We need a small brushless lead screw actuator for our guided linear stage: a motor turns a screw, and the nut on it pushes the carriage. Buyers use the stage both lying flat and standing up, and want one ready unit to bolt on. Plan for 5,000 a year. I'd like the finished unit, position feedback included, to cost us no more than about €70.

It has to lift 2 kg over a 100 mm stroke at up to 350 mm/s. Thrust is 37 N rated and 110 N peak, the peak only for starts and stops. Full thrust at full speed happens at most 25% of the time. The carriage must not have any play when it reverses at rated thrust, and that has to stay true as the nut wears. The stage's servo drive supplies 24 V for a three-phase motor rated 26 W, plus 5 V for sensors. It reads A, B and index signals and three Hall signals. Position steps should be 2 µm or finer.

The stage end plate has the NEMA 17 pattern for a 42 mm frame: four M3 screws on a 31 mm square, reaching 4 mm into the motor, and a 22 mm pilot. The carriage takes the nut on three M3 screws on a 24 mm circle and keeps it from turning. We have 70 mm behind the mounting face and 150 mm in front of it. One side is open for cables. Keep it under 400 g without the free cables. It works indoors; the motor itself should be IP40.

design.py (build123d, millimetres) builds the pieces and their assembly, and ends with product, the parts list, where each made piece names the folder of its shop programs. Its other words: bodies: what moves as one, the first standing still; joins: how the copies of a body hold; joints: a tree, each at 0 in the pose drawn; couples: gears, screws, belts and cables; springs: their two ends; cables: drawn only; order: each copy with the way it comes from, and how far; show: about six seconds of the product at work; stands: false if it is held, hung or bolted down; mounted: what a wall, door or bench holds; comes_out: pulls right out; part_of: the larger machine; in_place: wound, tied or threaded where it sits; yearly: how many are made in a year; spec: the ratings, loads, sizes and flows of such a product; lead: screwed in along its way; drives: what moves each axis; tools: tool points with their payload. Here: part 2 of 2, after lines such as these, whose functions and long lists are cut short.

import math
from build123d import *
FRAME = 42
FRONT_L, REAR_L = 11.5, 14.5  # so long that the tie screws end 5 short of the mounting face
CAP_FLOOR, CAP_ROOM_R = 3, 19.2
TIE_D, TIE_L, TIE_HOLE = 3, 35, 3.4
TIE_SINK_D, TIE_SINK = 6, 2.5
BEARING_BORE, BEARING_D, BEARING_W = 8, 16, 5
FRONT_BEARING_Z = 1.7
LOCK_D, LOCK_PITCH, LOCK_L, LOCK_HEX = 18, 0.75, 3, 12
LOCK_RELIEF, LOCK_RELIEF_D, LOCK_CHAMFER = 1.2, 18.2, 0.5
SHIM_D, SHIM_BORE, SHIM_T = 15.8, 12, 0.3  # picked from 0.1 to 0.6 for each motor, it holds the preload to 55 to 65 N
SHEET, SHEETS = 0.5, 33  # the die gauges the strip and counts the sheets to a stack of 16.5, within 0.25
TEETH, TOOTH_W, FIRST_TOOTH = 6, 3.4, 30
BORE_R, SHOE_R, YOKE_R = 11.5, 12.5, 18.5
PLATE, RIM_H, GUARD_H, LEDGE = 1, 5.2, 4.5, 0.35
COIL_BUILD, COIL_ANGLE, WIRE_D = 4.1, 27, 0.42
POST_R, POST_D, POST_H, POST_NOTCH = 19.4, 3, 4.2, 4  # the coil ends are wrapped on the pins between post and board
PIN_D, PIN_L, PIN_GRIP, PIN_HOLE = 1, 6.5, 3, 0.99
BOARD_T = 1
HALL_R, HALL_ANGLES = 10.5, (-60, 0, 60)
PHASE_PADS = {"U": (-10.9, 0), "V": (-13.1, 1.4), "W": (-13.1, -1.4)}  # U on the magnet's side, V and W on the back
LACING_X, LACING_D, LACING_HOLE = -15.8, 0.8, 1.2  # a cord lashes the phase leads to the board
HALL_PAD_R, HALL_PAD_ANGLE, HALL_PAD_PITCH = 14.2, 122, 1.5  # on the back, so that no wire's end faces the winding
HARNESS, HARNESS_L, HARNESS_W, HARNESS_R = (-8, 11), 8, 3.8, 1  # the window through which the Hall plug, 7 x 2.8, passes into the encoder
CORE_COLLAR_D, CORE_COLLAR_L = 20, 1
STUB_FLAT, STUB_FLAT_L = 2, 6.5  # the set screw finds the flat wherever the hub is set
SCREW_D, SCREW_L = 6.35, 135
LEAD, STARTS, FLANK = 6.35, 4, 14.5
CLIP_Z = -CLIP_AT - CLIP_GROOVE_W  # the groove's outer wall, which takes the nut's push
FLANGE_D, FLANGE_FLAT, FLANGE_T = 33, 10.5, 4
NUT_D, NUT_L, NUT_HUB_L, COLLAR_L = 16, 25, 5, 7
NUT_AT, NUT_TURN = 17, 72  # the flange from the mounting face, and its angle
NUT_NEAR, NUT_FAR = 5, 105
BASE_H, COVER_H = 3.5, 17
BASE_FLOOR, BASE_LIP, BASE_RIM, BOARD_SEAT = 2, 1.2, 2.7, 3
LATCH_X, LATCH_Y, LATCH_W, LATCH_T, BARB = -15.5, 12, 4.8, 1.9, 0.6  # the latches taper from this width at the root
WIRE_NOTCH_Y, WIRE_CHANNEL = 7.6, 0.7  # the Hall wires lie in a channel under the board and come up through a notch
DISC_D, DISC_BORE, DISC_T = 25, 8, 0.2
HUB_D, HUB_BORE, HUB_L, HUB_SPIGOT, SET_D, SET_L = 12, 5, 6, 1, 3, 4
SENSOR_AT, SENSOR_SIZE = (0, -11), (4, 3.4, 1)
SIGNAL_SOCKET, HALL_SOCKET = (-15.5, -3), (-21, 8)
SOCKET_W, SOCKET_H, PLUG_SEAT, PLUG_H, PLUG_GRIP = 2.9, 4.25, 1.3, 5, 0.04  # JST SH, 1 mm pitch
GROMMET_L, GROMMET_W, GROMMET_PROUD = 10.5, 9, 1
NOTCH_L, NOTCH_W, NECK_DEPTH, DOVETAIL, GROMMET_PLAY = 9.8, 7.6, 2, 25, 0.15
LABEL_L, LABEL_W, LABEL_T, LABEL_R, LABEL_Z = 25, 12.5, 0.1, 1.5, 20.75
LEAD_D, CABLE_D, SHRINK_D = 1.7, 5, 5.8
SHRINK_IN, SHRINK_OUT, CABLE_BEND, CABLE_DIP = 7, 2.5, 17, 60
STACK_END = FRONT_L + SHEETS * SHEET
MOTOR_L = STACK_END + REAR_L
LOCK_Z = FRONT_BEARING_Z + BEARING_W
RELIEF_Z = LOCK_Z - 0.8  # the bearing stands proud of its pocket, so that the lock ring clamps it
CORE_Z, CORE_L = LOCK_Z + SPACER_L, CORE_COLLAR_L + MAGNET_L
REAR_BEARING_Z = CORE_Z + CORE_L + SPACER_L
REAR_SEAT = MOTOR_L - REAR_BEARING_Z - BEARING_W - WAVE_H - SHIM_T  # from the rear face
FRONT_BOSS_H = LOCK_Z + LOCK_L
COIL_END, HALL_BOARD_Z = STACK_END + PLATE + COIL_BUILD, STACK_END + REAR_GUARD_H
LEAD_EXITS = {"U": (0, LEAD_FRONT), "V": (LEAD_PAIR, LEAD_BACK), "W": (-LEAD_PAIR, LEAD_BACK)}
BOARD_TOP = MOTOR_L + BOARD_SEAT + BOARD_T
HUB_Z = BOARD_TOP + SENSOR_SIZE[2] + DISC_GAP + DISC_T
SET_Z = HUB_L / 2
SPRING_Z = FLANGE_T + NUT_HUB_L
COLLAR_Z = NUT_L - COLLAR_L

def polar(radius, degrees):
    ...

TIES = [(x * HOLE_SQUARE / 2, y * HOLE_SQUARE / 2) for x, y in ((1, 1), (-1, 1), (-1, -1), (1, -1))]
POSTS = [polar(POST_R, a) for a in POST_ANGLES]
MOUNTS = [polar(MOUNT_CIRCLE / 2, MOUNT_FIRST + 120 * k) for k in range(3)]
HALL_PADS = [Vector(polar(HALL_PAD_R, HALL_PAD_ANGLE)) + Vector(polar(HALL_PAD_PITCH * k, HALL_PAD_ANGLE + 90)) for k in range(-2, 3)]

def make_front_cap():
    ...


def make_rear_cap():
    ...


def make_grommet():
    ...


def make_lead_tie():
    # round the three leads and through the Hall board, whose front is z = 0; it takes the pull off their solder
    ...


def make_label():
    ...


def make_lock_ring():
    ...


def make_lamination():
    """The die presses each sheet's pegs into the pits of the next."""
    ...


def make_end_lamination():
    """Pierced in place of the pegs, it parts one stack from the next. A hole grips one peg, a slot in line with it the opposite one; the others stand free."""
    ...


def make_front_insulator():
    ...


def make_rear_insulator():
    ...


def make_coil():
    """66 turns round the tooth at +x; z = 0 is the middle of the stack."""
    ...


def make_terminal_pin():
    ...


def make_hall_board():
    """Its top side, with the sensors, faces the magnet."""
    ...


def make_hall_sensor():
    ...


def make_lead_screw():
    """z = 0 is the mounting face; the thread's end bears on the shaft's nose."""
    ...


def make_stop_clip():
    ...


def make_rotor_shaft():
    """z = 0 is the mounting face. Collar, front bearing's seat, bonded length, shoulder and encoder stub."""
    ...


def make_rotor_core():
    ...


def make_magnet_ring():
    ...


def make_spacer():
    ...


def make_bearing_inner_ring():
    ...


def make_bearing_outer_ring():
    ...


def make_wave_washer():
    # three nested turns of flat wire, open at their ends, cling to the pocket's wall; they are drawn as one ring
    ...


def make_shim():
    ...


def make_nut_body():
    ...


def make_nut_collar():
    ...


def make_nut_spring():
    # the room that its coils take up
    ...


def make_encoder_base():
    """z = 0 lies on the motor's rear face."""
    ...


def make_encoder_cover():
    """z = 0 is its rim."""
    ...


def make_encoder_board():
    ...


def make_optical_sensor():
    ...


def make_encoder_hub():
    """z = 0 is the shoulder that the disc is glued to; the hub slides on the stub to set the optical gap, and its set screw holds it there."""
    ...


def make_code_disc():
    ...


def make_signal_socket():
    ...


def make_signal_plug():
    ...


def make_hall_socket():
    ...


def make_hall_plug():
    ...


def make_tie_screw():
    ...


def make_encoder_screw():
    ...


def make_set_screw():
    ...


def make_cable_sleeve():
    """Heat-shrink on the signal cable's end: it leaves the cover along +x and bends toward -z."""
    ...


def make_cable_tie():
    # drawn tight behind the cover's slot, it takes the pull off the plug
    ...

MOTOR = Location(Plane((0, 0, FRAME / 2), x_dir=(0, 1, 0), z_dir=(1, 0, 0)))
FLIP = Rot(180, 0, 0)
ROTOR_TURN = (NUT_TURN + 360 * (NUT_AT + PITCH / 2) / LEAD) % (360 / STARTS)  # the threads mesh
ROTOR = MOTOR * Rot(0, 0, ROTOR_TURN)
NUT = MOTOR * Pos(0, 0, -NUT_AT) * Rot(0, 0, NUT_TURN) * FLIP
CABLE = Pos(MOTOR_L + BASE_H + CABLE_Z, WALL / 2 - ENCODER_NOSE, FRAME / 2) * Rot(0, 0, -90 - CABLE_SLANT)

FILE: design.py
if __name__ == "__main__":
    lamination, coil, pin, hall_sensor = make_lamination(), make_coil(), make_terminal_pin(), make_hall_sensor()
    inner_ring, outer_ring, spacer = make_bearing_inner_ring(), make_bearing_outer_ring(), make_spacer()
    tie_screw, encoder_screw = make_tie_screw(), make_encoder_screw()
    assembly = Compound(children=[
        MOTOR * make_front_cap(),  # Front cap-1
        MOTOR * Pos(0, 0, MOTOR_L) * FLIP * make_rear_cap(),  # Rear cap-1
        *[MOTOR * Pos(0, 0, FRONT_L + k * SHEET) * lamination for k in range(SHEETS - 1)],  # Lamination
        MOTOR * Pos(0, 0, STACK_END - SHEET) * make_end_lamination(),  # End lamination-1
        MOTOR * Pos(0, 0, FRONT_L) * FLIP * make_front_insulator(),  # Front insulator-1
        MOTOR * Pos(0, 0, STACK_END) * make_rear_insulator(),  # Rear insulator-1
        *[MOTOR * Pos(0, 0, (FRONT_L + STACK_END) / 2) * Rot(0, 0, FIRST_TOOTH + 360 * k / TEETH) * coil for k in range(TEETH)],  # Coil
        *[MOTOR * Pos(x, y, STACK_END + POST_H - PIN_GRIP) * pin for x, y in POSTS],  # Terminal pin
        MOTOR * Pos(0, 0, HALL_BOARD_Z + BOARD_T) * FLIP * make_hall_board(),  # Hall board-1
        *[MOTOR * Pos(*polar(HALL_R, a), HALL_BOARD_Z) * Rot(0, 0, a + 180) * FLIP * hall_sensor for a in HALL_ANGLES],  # Hall sensor
        MOTOR * Pos(0, 0, STACK_END) * make_grommet(),  # Grommet-1
        MOTOR * Pos(LACING_X, 0, HALL_BOARD_Z) * make_lead_tie(),  # Lead tie-1
        *[MOTOR * Pos(x, y, MOTOR_L - TIE_SINK) * tie_screw for x, y in TIES],  # Tie screw
        MOTOR * Pos(0, FRAME / 2, LABEL_Z) * Rot(-90, 0, 0) * make_label(),  # Label-1
        *[MOTOR * Pos(0, 0, z) * outer_ring for z in (FRONT_BEARING_Z, REAR_BEARING_Z)],  # Bearing outer ring
        *[ROTOR * Pos(0, 0, z) * inner_ring for z in (FRONT_BEARING_Z, REAR_BEARING_Z)],  # Bearing inner ring
        MOTOR * Pos(0, 0, LOCK_Z) * make_lock_ring(),  # Lock ring-1
        MOTOR * Pos(0, 0, REAR_BEARING_Z + BEARING_W) * make_wave_washer(),  # Wave washer-1
        MOTOR * Pos(0, 0, MOTOR_L - REAR_SEAT - SHIM_T) * make_shim(),  # Shim-1
        ROTOR * make_rotor_shaft(),  # Rotor shaft-1
        ROTOR * make_lead_screw(),  # Lead screw-1
        ROTOR * Pos(0, 0, CLIP_Z) * make_stop_clip(),  # Stop clip-1
        *[ROTOR * Pos(0, 0, z) * spacer for z in (LOCK_Z, CORE_Z + CORE_L)],  # Spacer
        ROTOR * Pos(0, 0, CORE_Z) * make_rotor_core(),  # Rotor core-1
        ROTOR * Pos(0, 0, CORE_Z + CORE_COLLAR_L) * make_magnet_ring(),  # Magnet ring-1
        NUT * make_nut_body(),  # Nut body-1
        NUT * Pos(0, 0, SPRING_Z) * make_nut_spring(),  # Nut spring-1
        NUT * Pos(0, 0, COLLAR_Z) * make_nut_collar(),  # Nut collar-1
        MOTOR * Pos(0, 0, MOTOR_L) * make_encoder_base(),  # Encoder base-1
        MOTOR * Pos(0, 0, MOTOR_L + BOARD_SEAT) * make_encoder_board(),  # Encoder board-1
        *[MOTOR * Pos(x, y, BOARD_TOP) * encoder_screw for x, y in MOUNTS],  # Encoder screw
        MOTOR * Pos(*SENSOR_AT, BOARD_TOP) * make_optical_sensor(),  # Optical sensor-1
        MOTOR * Pos(*SIGNAL_SOCKET, BOARD_TOP) * make_signal_socket(),  # Signal socket-1
        MOTOR * Pos(*SIGNAL_SOCKET, BOARD_TOP + PLUG_SEAT) * make_signal_plug(),  # Signal plug-1
        MOTOR * Pos(*HALL_SOCKET, BOARD_TOP) * make_hall_socket(),  # Hall socket-1
        MOTOR * Pos(*HALL_SOCKET, BOARD_TOP + PLUG_SEAT) * make_hall_plug(),  # Hall plug-1
        ROTOR * Pos(0, 0, HUB_Z) * make_encoder_hub(),  # Encoder hub-1
        ROTOR * Pos(0, 0, HUB_Z - DISC_T) * make_code_disc(),  # Code disc-1
        ROTOR * Pos(STUB_FLAT + SET_L, 0, HUB_Z + SET_Z) * Rot(0, 90, 0) * make_set_screw(),  # Set screw-1
        MOTOR * Pos(0, 0, MOTOR_L + BASE_H) * make_encoder_cover(),  # Encoder cover-1
        CABLE * make_cable_sleeve(),  # Cable sleeve-1
        CABLE * Pos(0.4 - SHRINK_IN, 0, 0) * Rot(0, 90, 0) * make_cable_tie(),  # Cable tie-1
    ])


def via(place, point, way):
    """A cable's point and heading, given in the frame at place."""
    start = (place * Pos(point)).position
    return ["motor", list(start), list(((place * Pos(Vector(point) + Vector(way))).position - start).normalized())]


def lying(start, run):
    """A free cable's points, each heading from the one before to the one after."""
    points = [Vector(start), *map(Vector, run)]
    points.append(points[-1] * 2 - points[-2])
    return [via(Pos(), here, (after - here).normalized() + (here - before).normalized()) for before, here, after in zip(points, points[1:], points[2:])]


def phase_lead(colour, phase, run):
    """From its pad on the Hall board, under the lacing, through the grommet, toward the drive."""
    y, z = LEAD_EXITS[phase]
    pad, tied, back, mouth = (via(MOTOR, (*at, STACK_END + z), (-1, 0, 0)) for at in (
        PHASE_PADS[phase], (LACING_X, y), (NECK_DEPTH - FRAME / 2, y), (-FRAME / 2 - GROMMET_PROUD, y)))
    return {"d": LEAD_D, "finish": f"{colour} plastic", "through": [pad, tied, back, mouth, *lying(mouth[1], run)]}


def hall_wire(k, colour):
    """From the Hall board through the bush, along the channel under the encoder's board, where the disc can't touch it, and up to the Hall plug."""
    pad, end, bend = HALL_PADS[k], Vector(HALL_SOCKET) + Vector(0, 2 - k), 2.3
    x, y = HARNESS[0], HARNESS[1] - 0.1 + 0.6 * (2 - k)
    rise = Vector(LATCH_X - 1, y - 1.3)
    under, top = MOTOR_L + (BASE_FLOOR - WIRE_CHANNEL + BOARD_SEAT) / 2, BOARD_TOP + PLUG_SEAT + PLUG_H
    up, along = (0, 0, 1), (-1, -0.15, 0)
    return {"d": 0.6, "finish": f"{colour} plastic", "through": [via(MOTOR, *point) for point in (
        ((pad.X, pad.Y, HALL_BOARD_Z + BOARD_T + 0.3), (*polar(-1, HALL_PAD_ANGLE), 1)), ((x, y, MOTOR_L - CAP_FLOOR), up), ((x, y, under - bend), up), ((x - bend, y - 0.5, under), along),
        ((rise.X + bend, rise.Y + 0.1, under), along), ((rise.X, rise.Y, under + bend), up), ((rise.X, rise.Y, top), up),
        ((rise + end) / 2 + Vector(0, 0, top + (end - rise).length / 2), end - rise), ((end.X, end.Y, top), (0, 0, -1)))]}


def signal_core(k, colour):
    """From the end of the cable's jacket to its place in the signal plug."""
    end = (SIGNAL_SOCKET[0], SIGNAL_SOCKET[1] + 3.5 - k, BOARD_TOP + PLUG_SEAT + PLUG_H)
    return {"d": 0.8, "finish": f"{colour} plastic", "through": [
        via(CABLE, (-SHRINK_IN, k % 2 - 0.5, 1.35 - 0.9 * (k // 2)), (-1, 0, 0)), via(MOTOR, end, (0, 0, -1))]}


def round_the_axis(radius, start, end, z):
    """Points of a wire that runs round the winding, from one angle to another."""
    steps, way = math.ceil(abs(end - start) / 45), math.copysign(90, end - start)
    return [via(MOTOR, (*polar(radius, a), z), (*polar(1, a + way), 0)) for a in (start + (end - start) * k / steps for k in range(steps + 1))]


def coil_end(radius, coil, pin, side, level=2):
    """From the back of a coil through the rim's notch to its wrap on a terminal pin, under the Hall board; coil and pin are angles."""
    over, beside = COIL_END + WIRE_D / 2, side * (PIN_D + WIRE_D) / 2
    post = MOTOR * Rot(0, 0, pin)
    run = round_the_axis(radius, coil, pin + 9 * side, over) if coil != pin else [via(post, (radius - 1, beside, over), (1, 0, 0))]
    return {"d": WIRE_D, "finish": "copper", "through": [
        *run, via(post, (YOKE_R - 0.7, beside, over), (1, 0, 0)), via(post, (POST_R, beside, STACK_END + POST_H + WIRE_D * (level + 0.5)), (1, 0, 0.3 * (level - 2)))]}


def crossover(radius, coil):
    """Joins a coil to the opposite one, over the front of the winding."""
    return {"d": WIRE_D, "finish": "copper", "through": round_the_axis(radius, coil, coil + 180, FRONT_L - PLATE - COIL_BUILD - WIRE_D / 2)}


def copies(name, count):
    return [f"{name}-{k + 1}" for k in range(count)]


def made(name, material, finish, **more):
    return {name: {"folder": name.lower().replace(" ", "_"), "material": material, "finish": finish, **more}}


def bought(name, what, material, finish, grams, **more):
    return {name: {"bought": what, "material": material, "finish": finish, "grams": grams, **more}}


def tapped(d, pitch, places, z_from, z_to, male=False):
    return [{"male": male, "d": d, "pitch": pitch, "from": [x, y, z_from], "to": [x, y, z_to]} for x, y in places]


def from_rear(*names, travel=70):
    return {"put": list(names), "from": [1, 0, 0], "travel": travel}


def from_front(*names, travel=70):
    return {"put": list(names), "from": [-1, 0, 0], "travel": travel}


def on_axis(x):
    return [x, 0, FRAME / 2]


DIP = CABLE * Pos(SHRINK_OUT, 0, -CABLE_BEND) * Rot(0, CABLE_DIP, 0) * Pos(0, 0, CABLE_BEND)  # the sleeve's outer end
FLOOR = LEAD_D / 2 + 0.2
STACK = [*copies("Lamination", SHEETS - 1), "End lamination-1"]

product = {
    "name": "Brushless lead screw actuator, 42 mm frame, with encoder",
    "yearly": 5000,
    "part_of": "guided linear stage",
    "stands": False, "mounted": ["Front cap-1"],  # bolted to the stage by its NEMA 17 face
    "pieces": {
        **made("Front cap", "aluminium A380", "black paint", inside="aluminium", threads=tapped(TIE_D, 0.5, TIES, 0, FRONT_L) + tapped(LOCK_D, LOCK_PITCH, [(0, 0)], RELIEF_Z + LOCK_RELIEF, FRONT_BOSS_H)),
        **made("Rear cap", "aluminium A380", "black paint", inside="aluminium"),
        **made("Lamination", "electrical steel M400-50A", "blackened steel"),
        **made("End lamination", "electrical steel M400-50A", "blackened steel"),
        **made("Front insulator", "PA6-GF30", "white plastic"),
        **made("Rear insulator", "PA6-GF30", "white plastic"),
        **made("Hall board", "FR4", "green"),
        **made("Grommet", "PA6", "#b9bfc2 plastic"),
        **made("Label", "PET", "#e2e2ec plastic"),
        **made("Lock ring", "free-cutting steel 11SMnPb30", "blackened steel", threads=tapped(LOCK_D, LOCK_PITCH, [(0, 0)], 0, LOCK_L, male=True)),
        **made("Rotor shaft", "stainless steel 303", "stainless steel"),
        **made("Spacer", "brass C360", "brass"),
        **made("Rotor core", "free-cutting steel 11SMnPb30", "blackened steel"),
        **made("Nut body", "acetal (POM)", "black plastic"),  # a PTFE-filled bearing grade
        **made("Nut collar", "acetal (POM)", "black plastic"),
        **made("Nut spring", "stainless steel 304", "stainless steel"),
        **made("Encoder base", "PC", "black plastic"),
        **made("Encoder cover", "PC", "black plastic"),
        **made("Encoder board", "FR4", "green"),
        **made("Encoder hub", "aluminium 6061-T6", "aluminium"),
        **bought("Lead screw", "rolled lead screw 1/4-16 Acme, four starts, lead 6.35, 155.5 long, one end turned to 4.18 x 20, a groove 4 x 0.74 near the other", "stainless steel 303", "stainless steel", 27),
        **bought("Stop clip", "retaining ring DIN 6799, size 4", "spring steel", "blackened steel", 0.25),
        **bought("Coil", "enamelled copper wire 0.42, class B, wound 66 turns and varnished, 24 V 1.8 A", "copper", "copper", 4.9),
        **bought("Terminal pin", "knurled terminal pin 1 x 6.5, tinned brass", "brass", "tin", 0.04),
        **bought("Hall sensor", "Hall latch, SOT-23, 5 V, open drain", "epoxy", "black plastic", 0.01),
        **bought("Magnet ring", "bonded NdFeB ring magnet 22 x 18 x 19, 8 poles, epoxy coated", "bonded neodymium", "dark grey paint", 14.3),
        **bought("Wave washer", "nested wave spring for a 16 bore, 3 turns of 1.6 x 0.2, free height 2.3, 60 N at 1.3", "spring steel", "bright steel", 0.35, flexible=True),
        **bought("Shim", "bearing shim 12 x 15.8 x 0.3", "steel strip, cold rolled", "steel", 0.2),
        **bought("Optical sensor", "reflective optical encoder sensor, 3 channels, 5 V 30 mA, working gap 0.75 to 1.25", "epoxy", "dark grey plastic", 0.03),
        **bought("Code disc", "reflective encoder code disc 25 x 8, 1000 lines and index", "aluminium", "chrome", 0.24),
        **bought("Signal socket", "JST SH socket BM08B, 8 ways", "PA9T", "ivory plastic", 0.15),
        **bought("Signal plug", "JST SH plug SHR-08, 8 ways", "PBT", "white plastic", 0.1),
        **bought("Hall socket", "JST SH socket BM05B, 5 ways", "PA9T", "ivory plastic", 0.1),
        **bought("Hall plug", "JST SH plug SHR-05, 5 ways", "PBT", "white plastic", 0.07),
        **bought("Lead tie", "braided polyester lacing cord 0.8, 200 N, knotted and varnished", "polyester cord", "natural white nylon", 0.01, flexible=True),
        **bought("Cable sleeve", "heat-shrink sleeve 6.4, 27 long", "polyolefin rubber", "black rubber", 0.2, flexible=True),
        **bought("Cable tie", "cable tie 2.5 x 100, nylon, 80 N", "pa66", "natural white nylon", 0.15, flexible=True),
        **bought("Bearing outer ring", "deep-groove ball bearing 688-ZZ P5 C3, 8 x 16 x 5", "bearing steel 100Cr6", "bright steel", 2.2),
        **bought("Bearing inner ring", "deep-groove ball bearing 688-ZZ P5 C3, 8 x 16 x 5", "bearing steel 100Cr6", "bright steel", 1.6),
        # Lock ring, tie screws and set screw go in with thread-locking compound; the encoder's screws have a nylon patch.
        "Tie screw": {"bought": "ISO7045 M3x35"},
        "Encoder screw": {"bought": "ISO7380 M2.5x8"},
        "Set screw": {"bought": "ISO4026 M3x4"},
    },
    "bodies": {
        "motor": ["Front cap-1"],
        "rotor": ["Rotor shaft-1", "Lead screw-1", "Stop clip-1", *copies("Bearing inner ring", 2), *copies("Spacer", 2), "Rotor core-1", "Magnet ring-1", "Encoder hub-1", "Code disc-1", "Set screw-1"],
        "nut": ["Nut body-1", "Nut spring-1", "Nut collar-1"],
    },
    "joins": [
        ["Bearing inner ring-1", "Rotor shaft-1", "press"],  # 0.001 to 0.012 tight, over 4 mm
        ["Bearing inner ring-2", "Rotor shaft-1", "glue"],
        ["Rotor core-1", "Rotor shaft-1", "glue"],  # retaining compound on 490 mm2: 2.4 kN and 9 N m
        ["Lead screw-1", "Rotor shaft-1", "glue"],  # on 255 mm2: 1.2 kN and 2.6 N m
        *[[sheet, after, "press"] for sheet, after in zip(STACK, STACK[1:])],
        ["Magnet ring-1", "Rotor core-1", "glue"],
        ["Code disc-1", "Encoder hub-1", "glue"],
        # each coil is wound in place, and drawn as one block
        *[[coil_copy, f"{end} insulator-1", "tie"] for coil_copy in copies("Coil", TEETH) for end in ("Front", "Rear")],
        # the knurl holds each pin, not the fit of its smooth shank
        *[[pin_copy, "Rear insulator-1", "press"] for pin_copy in copies("Terminal pin", len(POSTS))],
        *[[part, "Hall board-1", "solder"] for part in copies("Terminal pin", len(POSTS)) + copies("Hall sensor", len(HALL_ANGLES))],
        *[[part, "Encoder board-1", "solder"] for part in ("Optical sensor-1", "Signal socket-1", "Hall socket-1")],
        ["Signal plug-1", "Signal socket-1", "press"],  # both plugs have a friction lock, and pull out by hand
        ["Hall plug-1", "Hall socket-1", "press"],
        ["Encoder cover-1", "Encoder base-1", "snap"],
        ["Lead tie-1", "Hall board-1", "tie"],
        ["Wave washer-1", "Rear cap-1", "press"],  # it springs out against the pocket's wall, and keeps the shim in
        ["Nut collar-1", "Nut body-1", "snap"],
        ["Stop clip-1", "Lead screw-1", "snap"],
        ["Cable tie-1", "Cable sleeve-1", "tie"],
        *[["Label-1", sheet, "glue"] for sheet in STACK[7:30]],
    ],
    "joints": [
        {"name": "rotor", "type": "hinge", "on": "motor", "moves": "rotor", "at": on_axis(FRONT_BEARING_Z + BEARING_W / 2), "axis": [1, 0, 0]},
        {"name": "stroke", "type": "slide", "on": "motor", "moves": "nut", "at": on_axis(-NUT_AT - NUT_L / 2), "axis": [-1, 0, 0],
         "range": [NUT_NEAR - NUT_AT, NUT_FAR - NUT_AT], "comes_out": True},  # once the stop clip is off
    ],
    "couples": [{"follows": "rotor", "drive": "stroke", "ratio": 360 / LEAD, "starts": STARTS, "between": ["Lead screw-1", "Nut body-1"]}],
    # 0.0625 N m rated at 4000 rpm and 0.19 peak, on a greased lead of 6.35 at 60% with the nut's drag: 37 and 110 N, 423 mm/s.
    # Rated thrust at full speed is for 25% of the time, which holds the nut to a mean PV of 0.11 MPa m/s; the peak is for starts and stops.
    "drives": [{"joint": "stroke", "by": ["Coil-1", "Magnet ring-1"], "rated": 37, "peak": 110, "speed": 423, "brake": False}],
    "tools": [{"on": "Nut body-1", "at": on_axis(-NUT_AT), "payload_kg": 2}],
    "springs": [{"copy": "Nut spring-1", "from": ["nut", on_axis(-NUT_AT - SPRING_Z)], "to": ["nut", on_axis(-NUT_AT - COLLAR_Z)]}],
    # 24 V, 1.8 A rated and 5.4 A peak, from the machine's fused servo drive: flying leads U yellow, V green, W blue (20 AWG),
    #   Hall board, terminal pins, two coils a phase, star point on the fourth pin. The machine's stop button cuts this rail.
    # 5 V, 60 mA, from the same drive: eight-core cable, signal plug and socket; it feeds the optical sensor and its buffer,
    #   and through the Hall socket and five wires the three Hall sensors. A, B, Z and Hall U, V, W return to the drive's inputs.
    "cables": [
        phase_lead("yellow", "U", [(33, -33, 21), (34.5, -46, 19.5), (40, -62, 14), (50.5, -75, 7), (61.5, -85, 2.5), (74, -92, FLOOR), (83, -104, FLOOR), (88, -120, FLOOR), (104, -136, FLOOR)]),
        phase_lead("green", "V", [(37, -33, 22), (38.5, -47, 20.5), (43, -61.5, 14.5), (52.5, -73.5, 7.5), (63, -83.5, 2.5), (75.5, -90.5, FLOOR), (85, -103.5, FLOOR), (90, -119, FLOOR), (105, -134, FLOOR)]),
        phase_lead("#1c7fd6", "W", [(35.3, -33, 20), (37, -46.5, 18.5), (44, -59, 13), (55, -71.5, 6.5), (68.5, -82.5, 2), (86, -90, FLOOR), (109, -91, FLOOR), (122, -97, FLOOR)]),
        {"d": CABLE_D, "finish": "black rubber", "through": [
            via(CABLE, (-SHRINK_IN, 0, 0), (1, 0, 0)), via(CABLE, (SHRINK_OUT, 0, 0), (1, 0, 0)), via(DIP, (0, 0, 0), (1, 0, 0)),
            via(Pos(), (31, -57, CABLE_D / 2), (-0.45, -1, 0)), via(Pos(), (22, -82, CABLE_D / 2), (-0.2, -1, 0)),
            via(Pos(), (20, -110, CABLE_D / 2), (0.08, -1, 0)), via(Pos(), (32, -166, CABLE_D / 2), (0.22, -1, 0))]},
        coil_end(16.2, 270, 330, -1), crossover(14.5, 90), coil_end(16.2, 90, 30, 1),  # U, then the star point
        coil_end(16.2, 150, 150, -1), crossover(15.5, 150), coil_end(16.2, -20, 30, -1, level=1),  # V
        coil_end(16.2, 210, 210, 1), crossover(16.5, 210), coil_end(16.2, 30, 30, 1, level=0),  # W
        *[hall_wire(k, colour) for k, colour in enumerate(("red", "black", "yellow", "green", "blue"))],
        *[signal_core(k, colour) for k, colour in enumerate(("red", "black", "white", "grey", "orange", "yellow", "green", "blue"))],
    ],
    "order": [
        {"put": ["Front cap-1"]},
        # the shaft stands on its collar, and a tube presses the bearing on by its inner ring
        {"group": "spindle", "steps": [{"put": ["Rotor shaft-1"]}, from_rear("Bearing outer ring-1", "Bearing inner ring-1")]},
        from_rear("@spindle"),
        from_rear("Lock ring-1"),
        from_rear("Spacer-1"),
        {"group": "rotor pack", "steps": [{"put": ["Rotor core-1"]}, from_rear("Magnet ring-1")]},
        from_rear("@rotor pack"),
        from_rear("Spacer-2"),
        from_rear("Bearing outer ring-2", "Bearing inner ring-2"),
        {"group": "hall unit", "steps": [
            {"put": ["Hall board-1"]}, from_front(*copies("Hall sensor", len(HALL_ANGLES)), travel=10), {"put": ["Lead tie-1"], "in_place": "tied"}]},
        {"group": "stack", "steps": [{"put": STACK[:1]}, *[from_rear(sheet, travel=5) for sheet in STACK[1:]]]},  # it leaves the die as one block
        {"group": "stator", "steps": [
            {"put": ["@stack"]},
            from_front("Front insulator-1", travel=20),
            from_rear("Rear insulator-1", travel=20),
            from_rear(*copies("Terminal pin", len(POSTS)), travel=10),
            {"put": copies("Coil", TEETH), "in_place": "wound"},
            from_rear("@hall unit", travel=10)]},
        from_rear("@stator"),
        {"put": ["Grommet-1"], "from": [0, -1, 0], "travel": 10},  # it rides on the three leads
        # the shim is picked for the measured height of the rear bearing over the stack
        {"group": "rear end", "steps": [{"put": ["Rear cap-1"]}, from_front("Shim-1", travel=20), from_front("Wave washer-1", travel=20)]},
        from_rear("@rear end"),  # the Hall plug is fed through the cap's window first
        from_rear(*copies("Tie screw", len(TIES))),
        from_rear("Encoder base-1"),
        {"group": "reader", "steps": [{"put": ["Encoder board-1"]}, from_rear("Optical sensor-1", "Signal socket-1", "Hall socket-1", travel=10)]},
        from_rear("@reader"),
        from_rear(*copies("Encoder screw", len(MOUNTS))),
        {"group": "code wheel", "steps": [{"put": ["Encoder hub-1"]}, from_front("Code disc-1", travel=10)]},
        # with the shaft upright, the disc comes to rest on a 1 mm plastic gauge that lies on the sensor; the gauge is drawn out once the set screw is tight
        from_rear("@code wheel"),
        {"put": ["Set screw-1"], "from": [0, *polar(1, ROTOR_TURN)], "travel": 6},
        from_rear("Hall plug-1", "Signal plug-1", travel=20),
        from_rear("Cable sleeve-1", travel=30),
        {"put": ["Cable tie-1"], "in_place": "tied"},
        from_rear("Encoder cover-1", travel=30),
        from_front("Lead screw-1", travel=30),  # it cures in a V-block, true to the shaft; its thread is then wiped with PTFE grease
        {"group": "nut", "steps": [{"put": ["Nut body-1"]}, from_front("Nut spring-1", travel=25), from_front("Nut collar-1", travel=25)]},
        {**from_front("@nut", travel=SCREW_L - NUT_AT + 2), "lead": LEAD, "at": on_axis(0)},  # with the collar held back
        {"put": ["Stop clip-1"], "from": [0, *polar(-1, ROTOR_TURN)], "travel": 10},  # mouth first
        {"put": ["Label-1"], "from": [0, 0, 1], "travel": 10},
    ],
    "show": [
        {"move": {"stroke": NUT_FAR - NUT_AT}, "seconds": 2},
        {"move": {"stroke": 40}, "seconds": 1},
        {"move": {"stroke": NUT_NEAR - NUT_AT}, "seconds": 2},
        {"move": {"stroke": 0}, "seconds": 1},
    ],
    "spec": {
        "grams": 350,
        "size": [SCREW_L + MOTOR_L + BASE_H + COVER_H, None, FRAME],
        "volts": 24, "watts": 26,
        "ip": 40,  # of the motor; the encoder's slot stays open beside the cable
        "loads": [{"on": "Nut body-1", "newtons": 110, "way": [1, 0, 0], "at": on_axis(-NUT_AT - FLANGE_T)}],
        "work": [{"drive": "stroke", "by": "motor", "out": "stroke", "travel": NUT_FAR - NUT_NEAR, "newtons": 20, "rated": 37}],
        "mates": [["Front cap-1", "NEMA 17"]],
    },
}
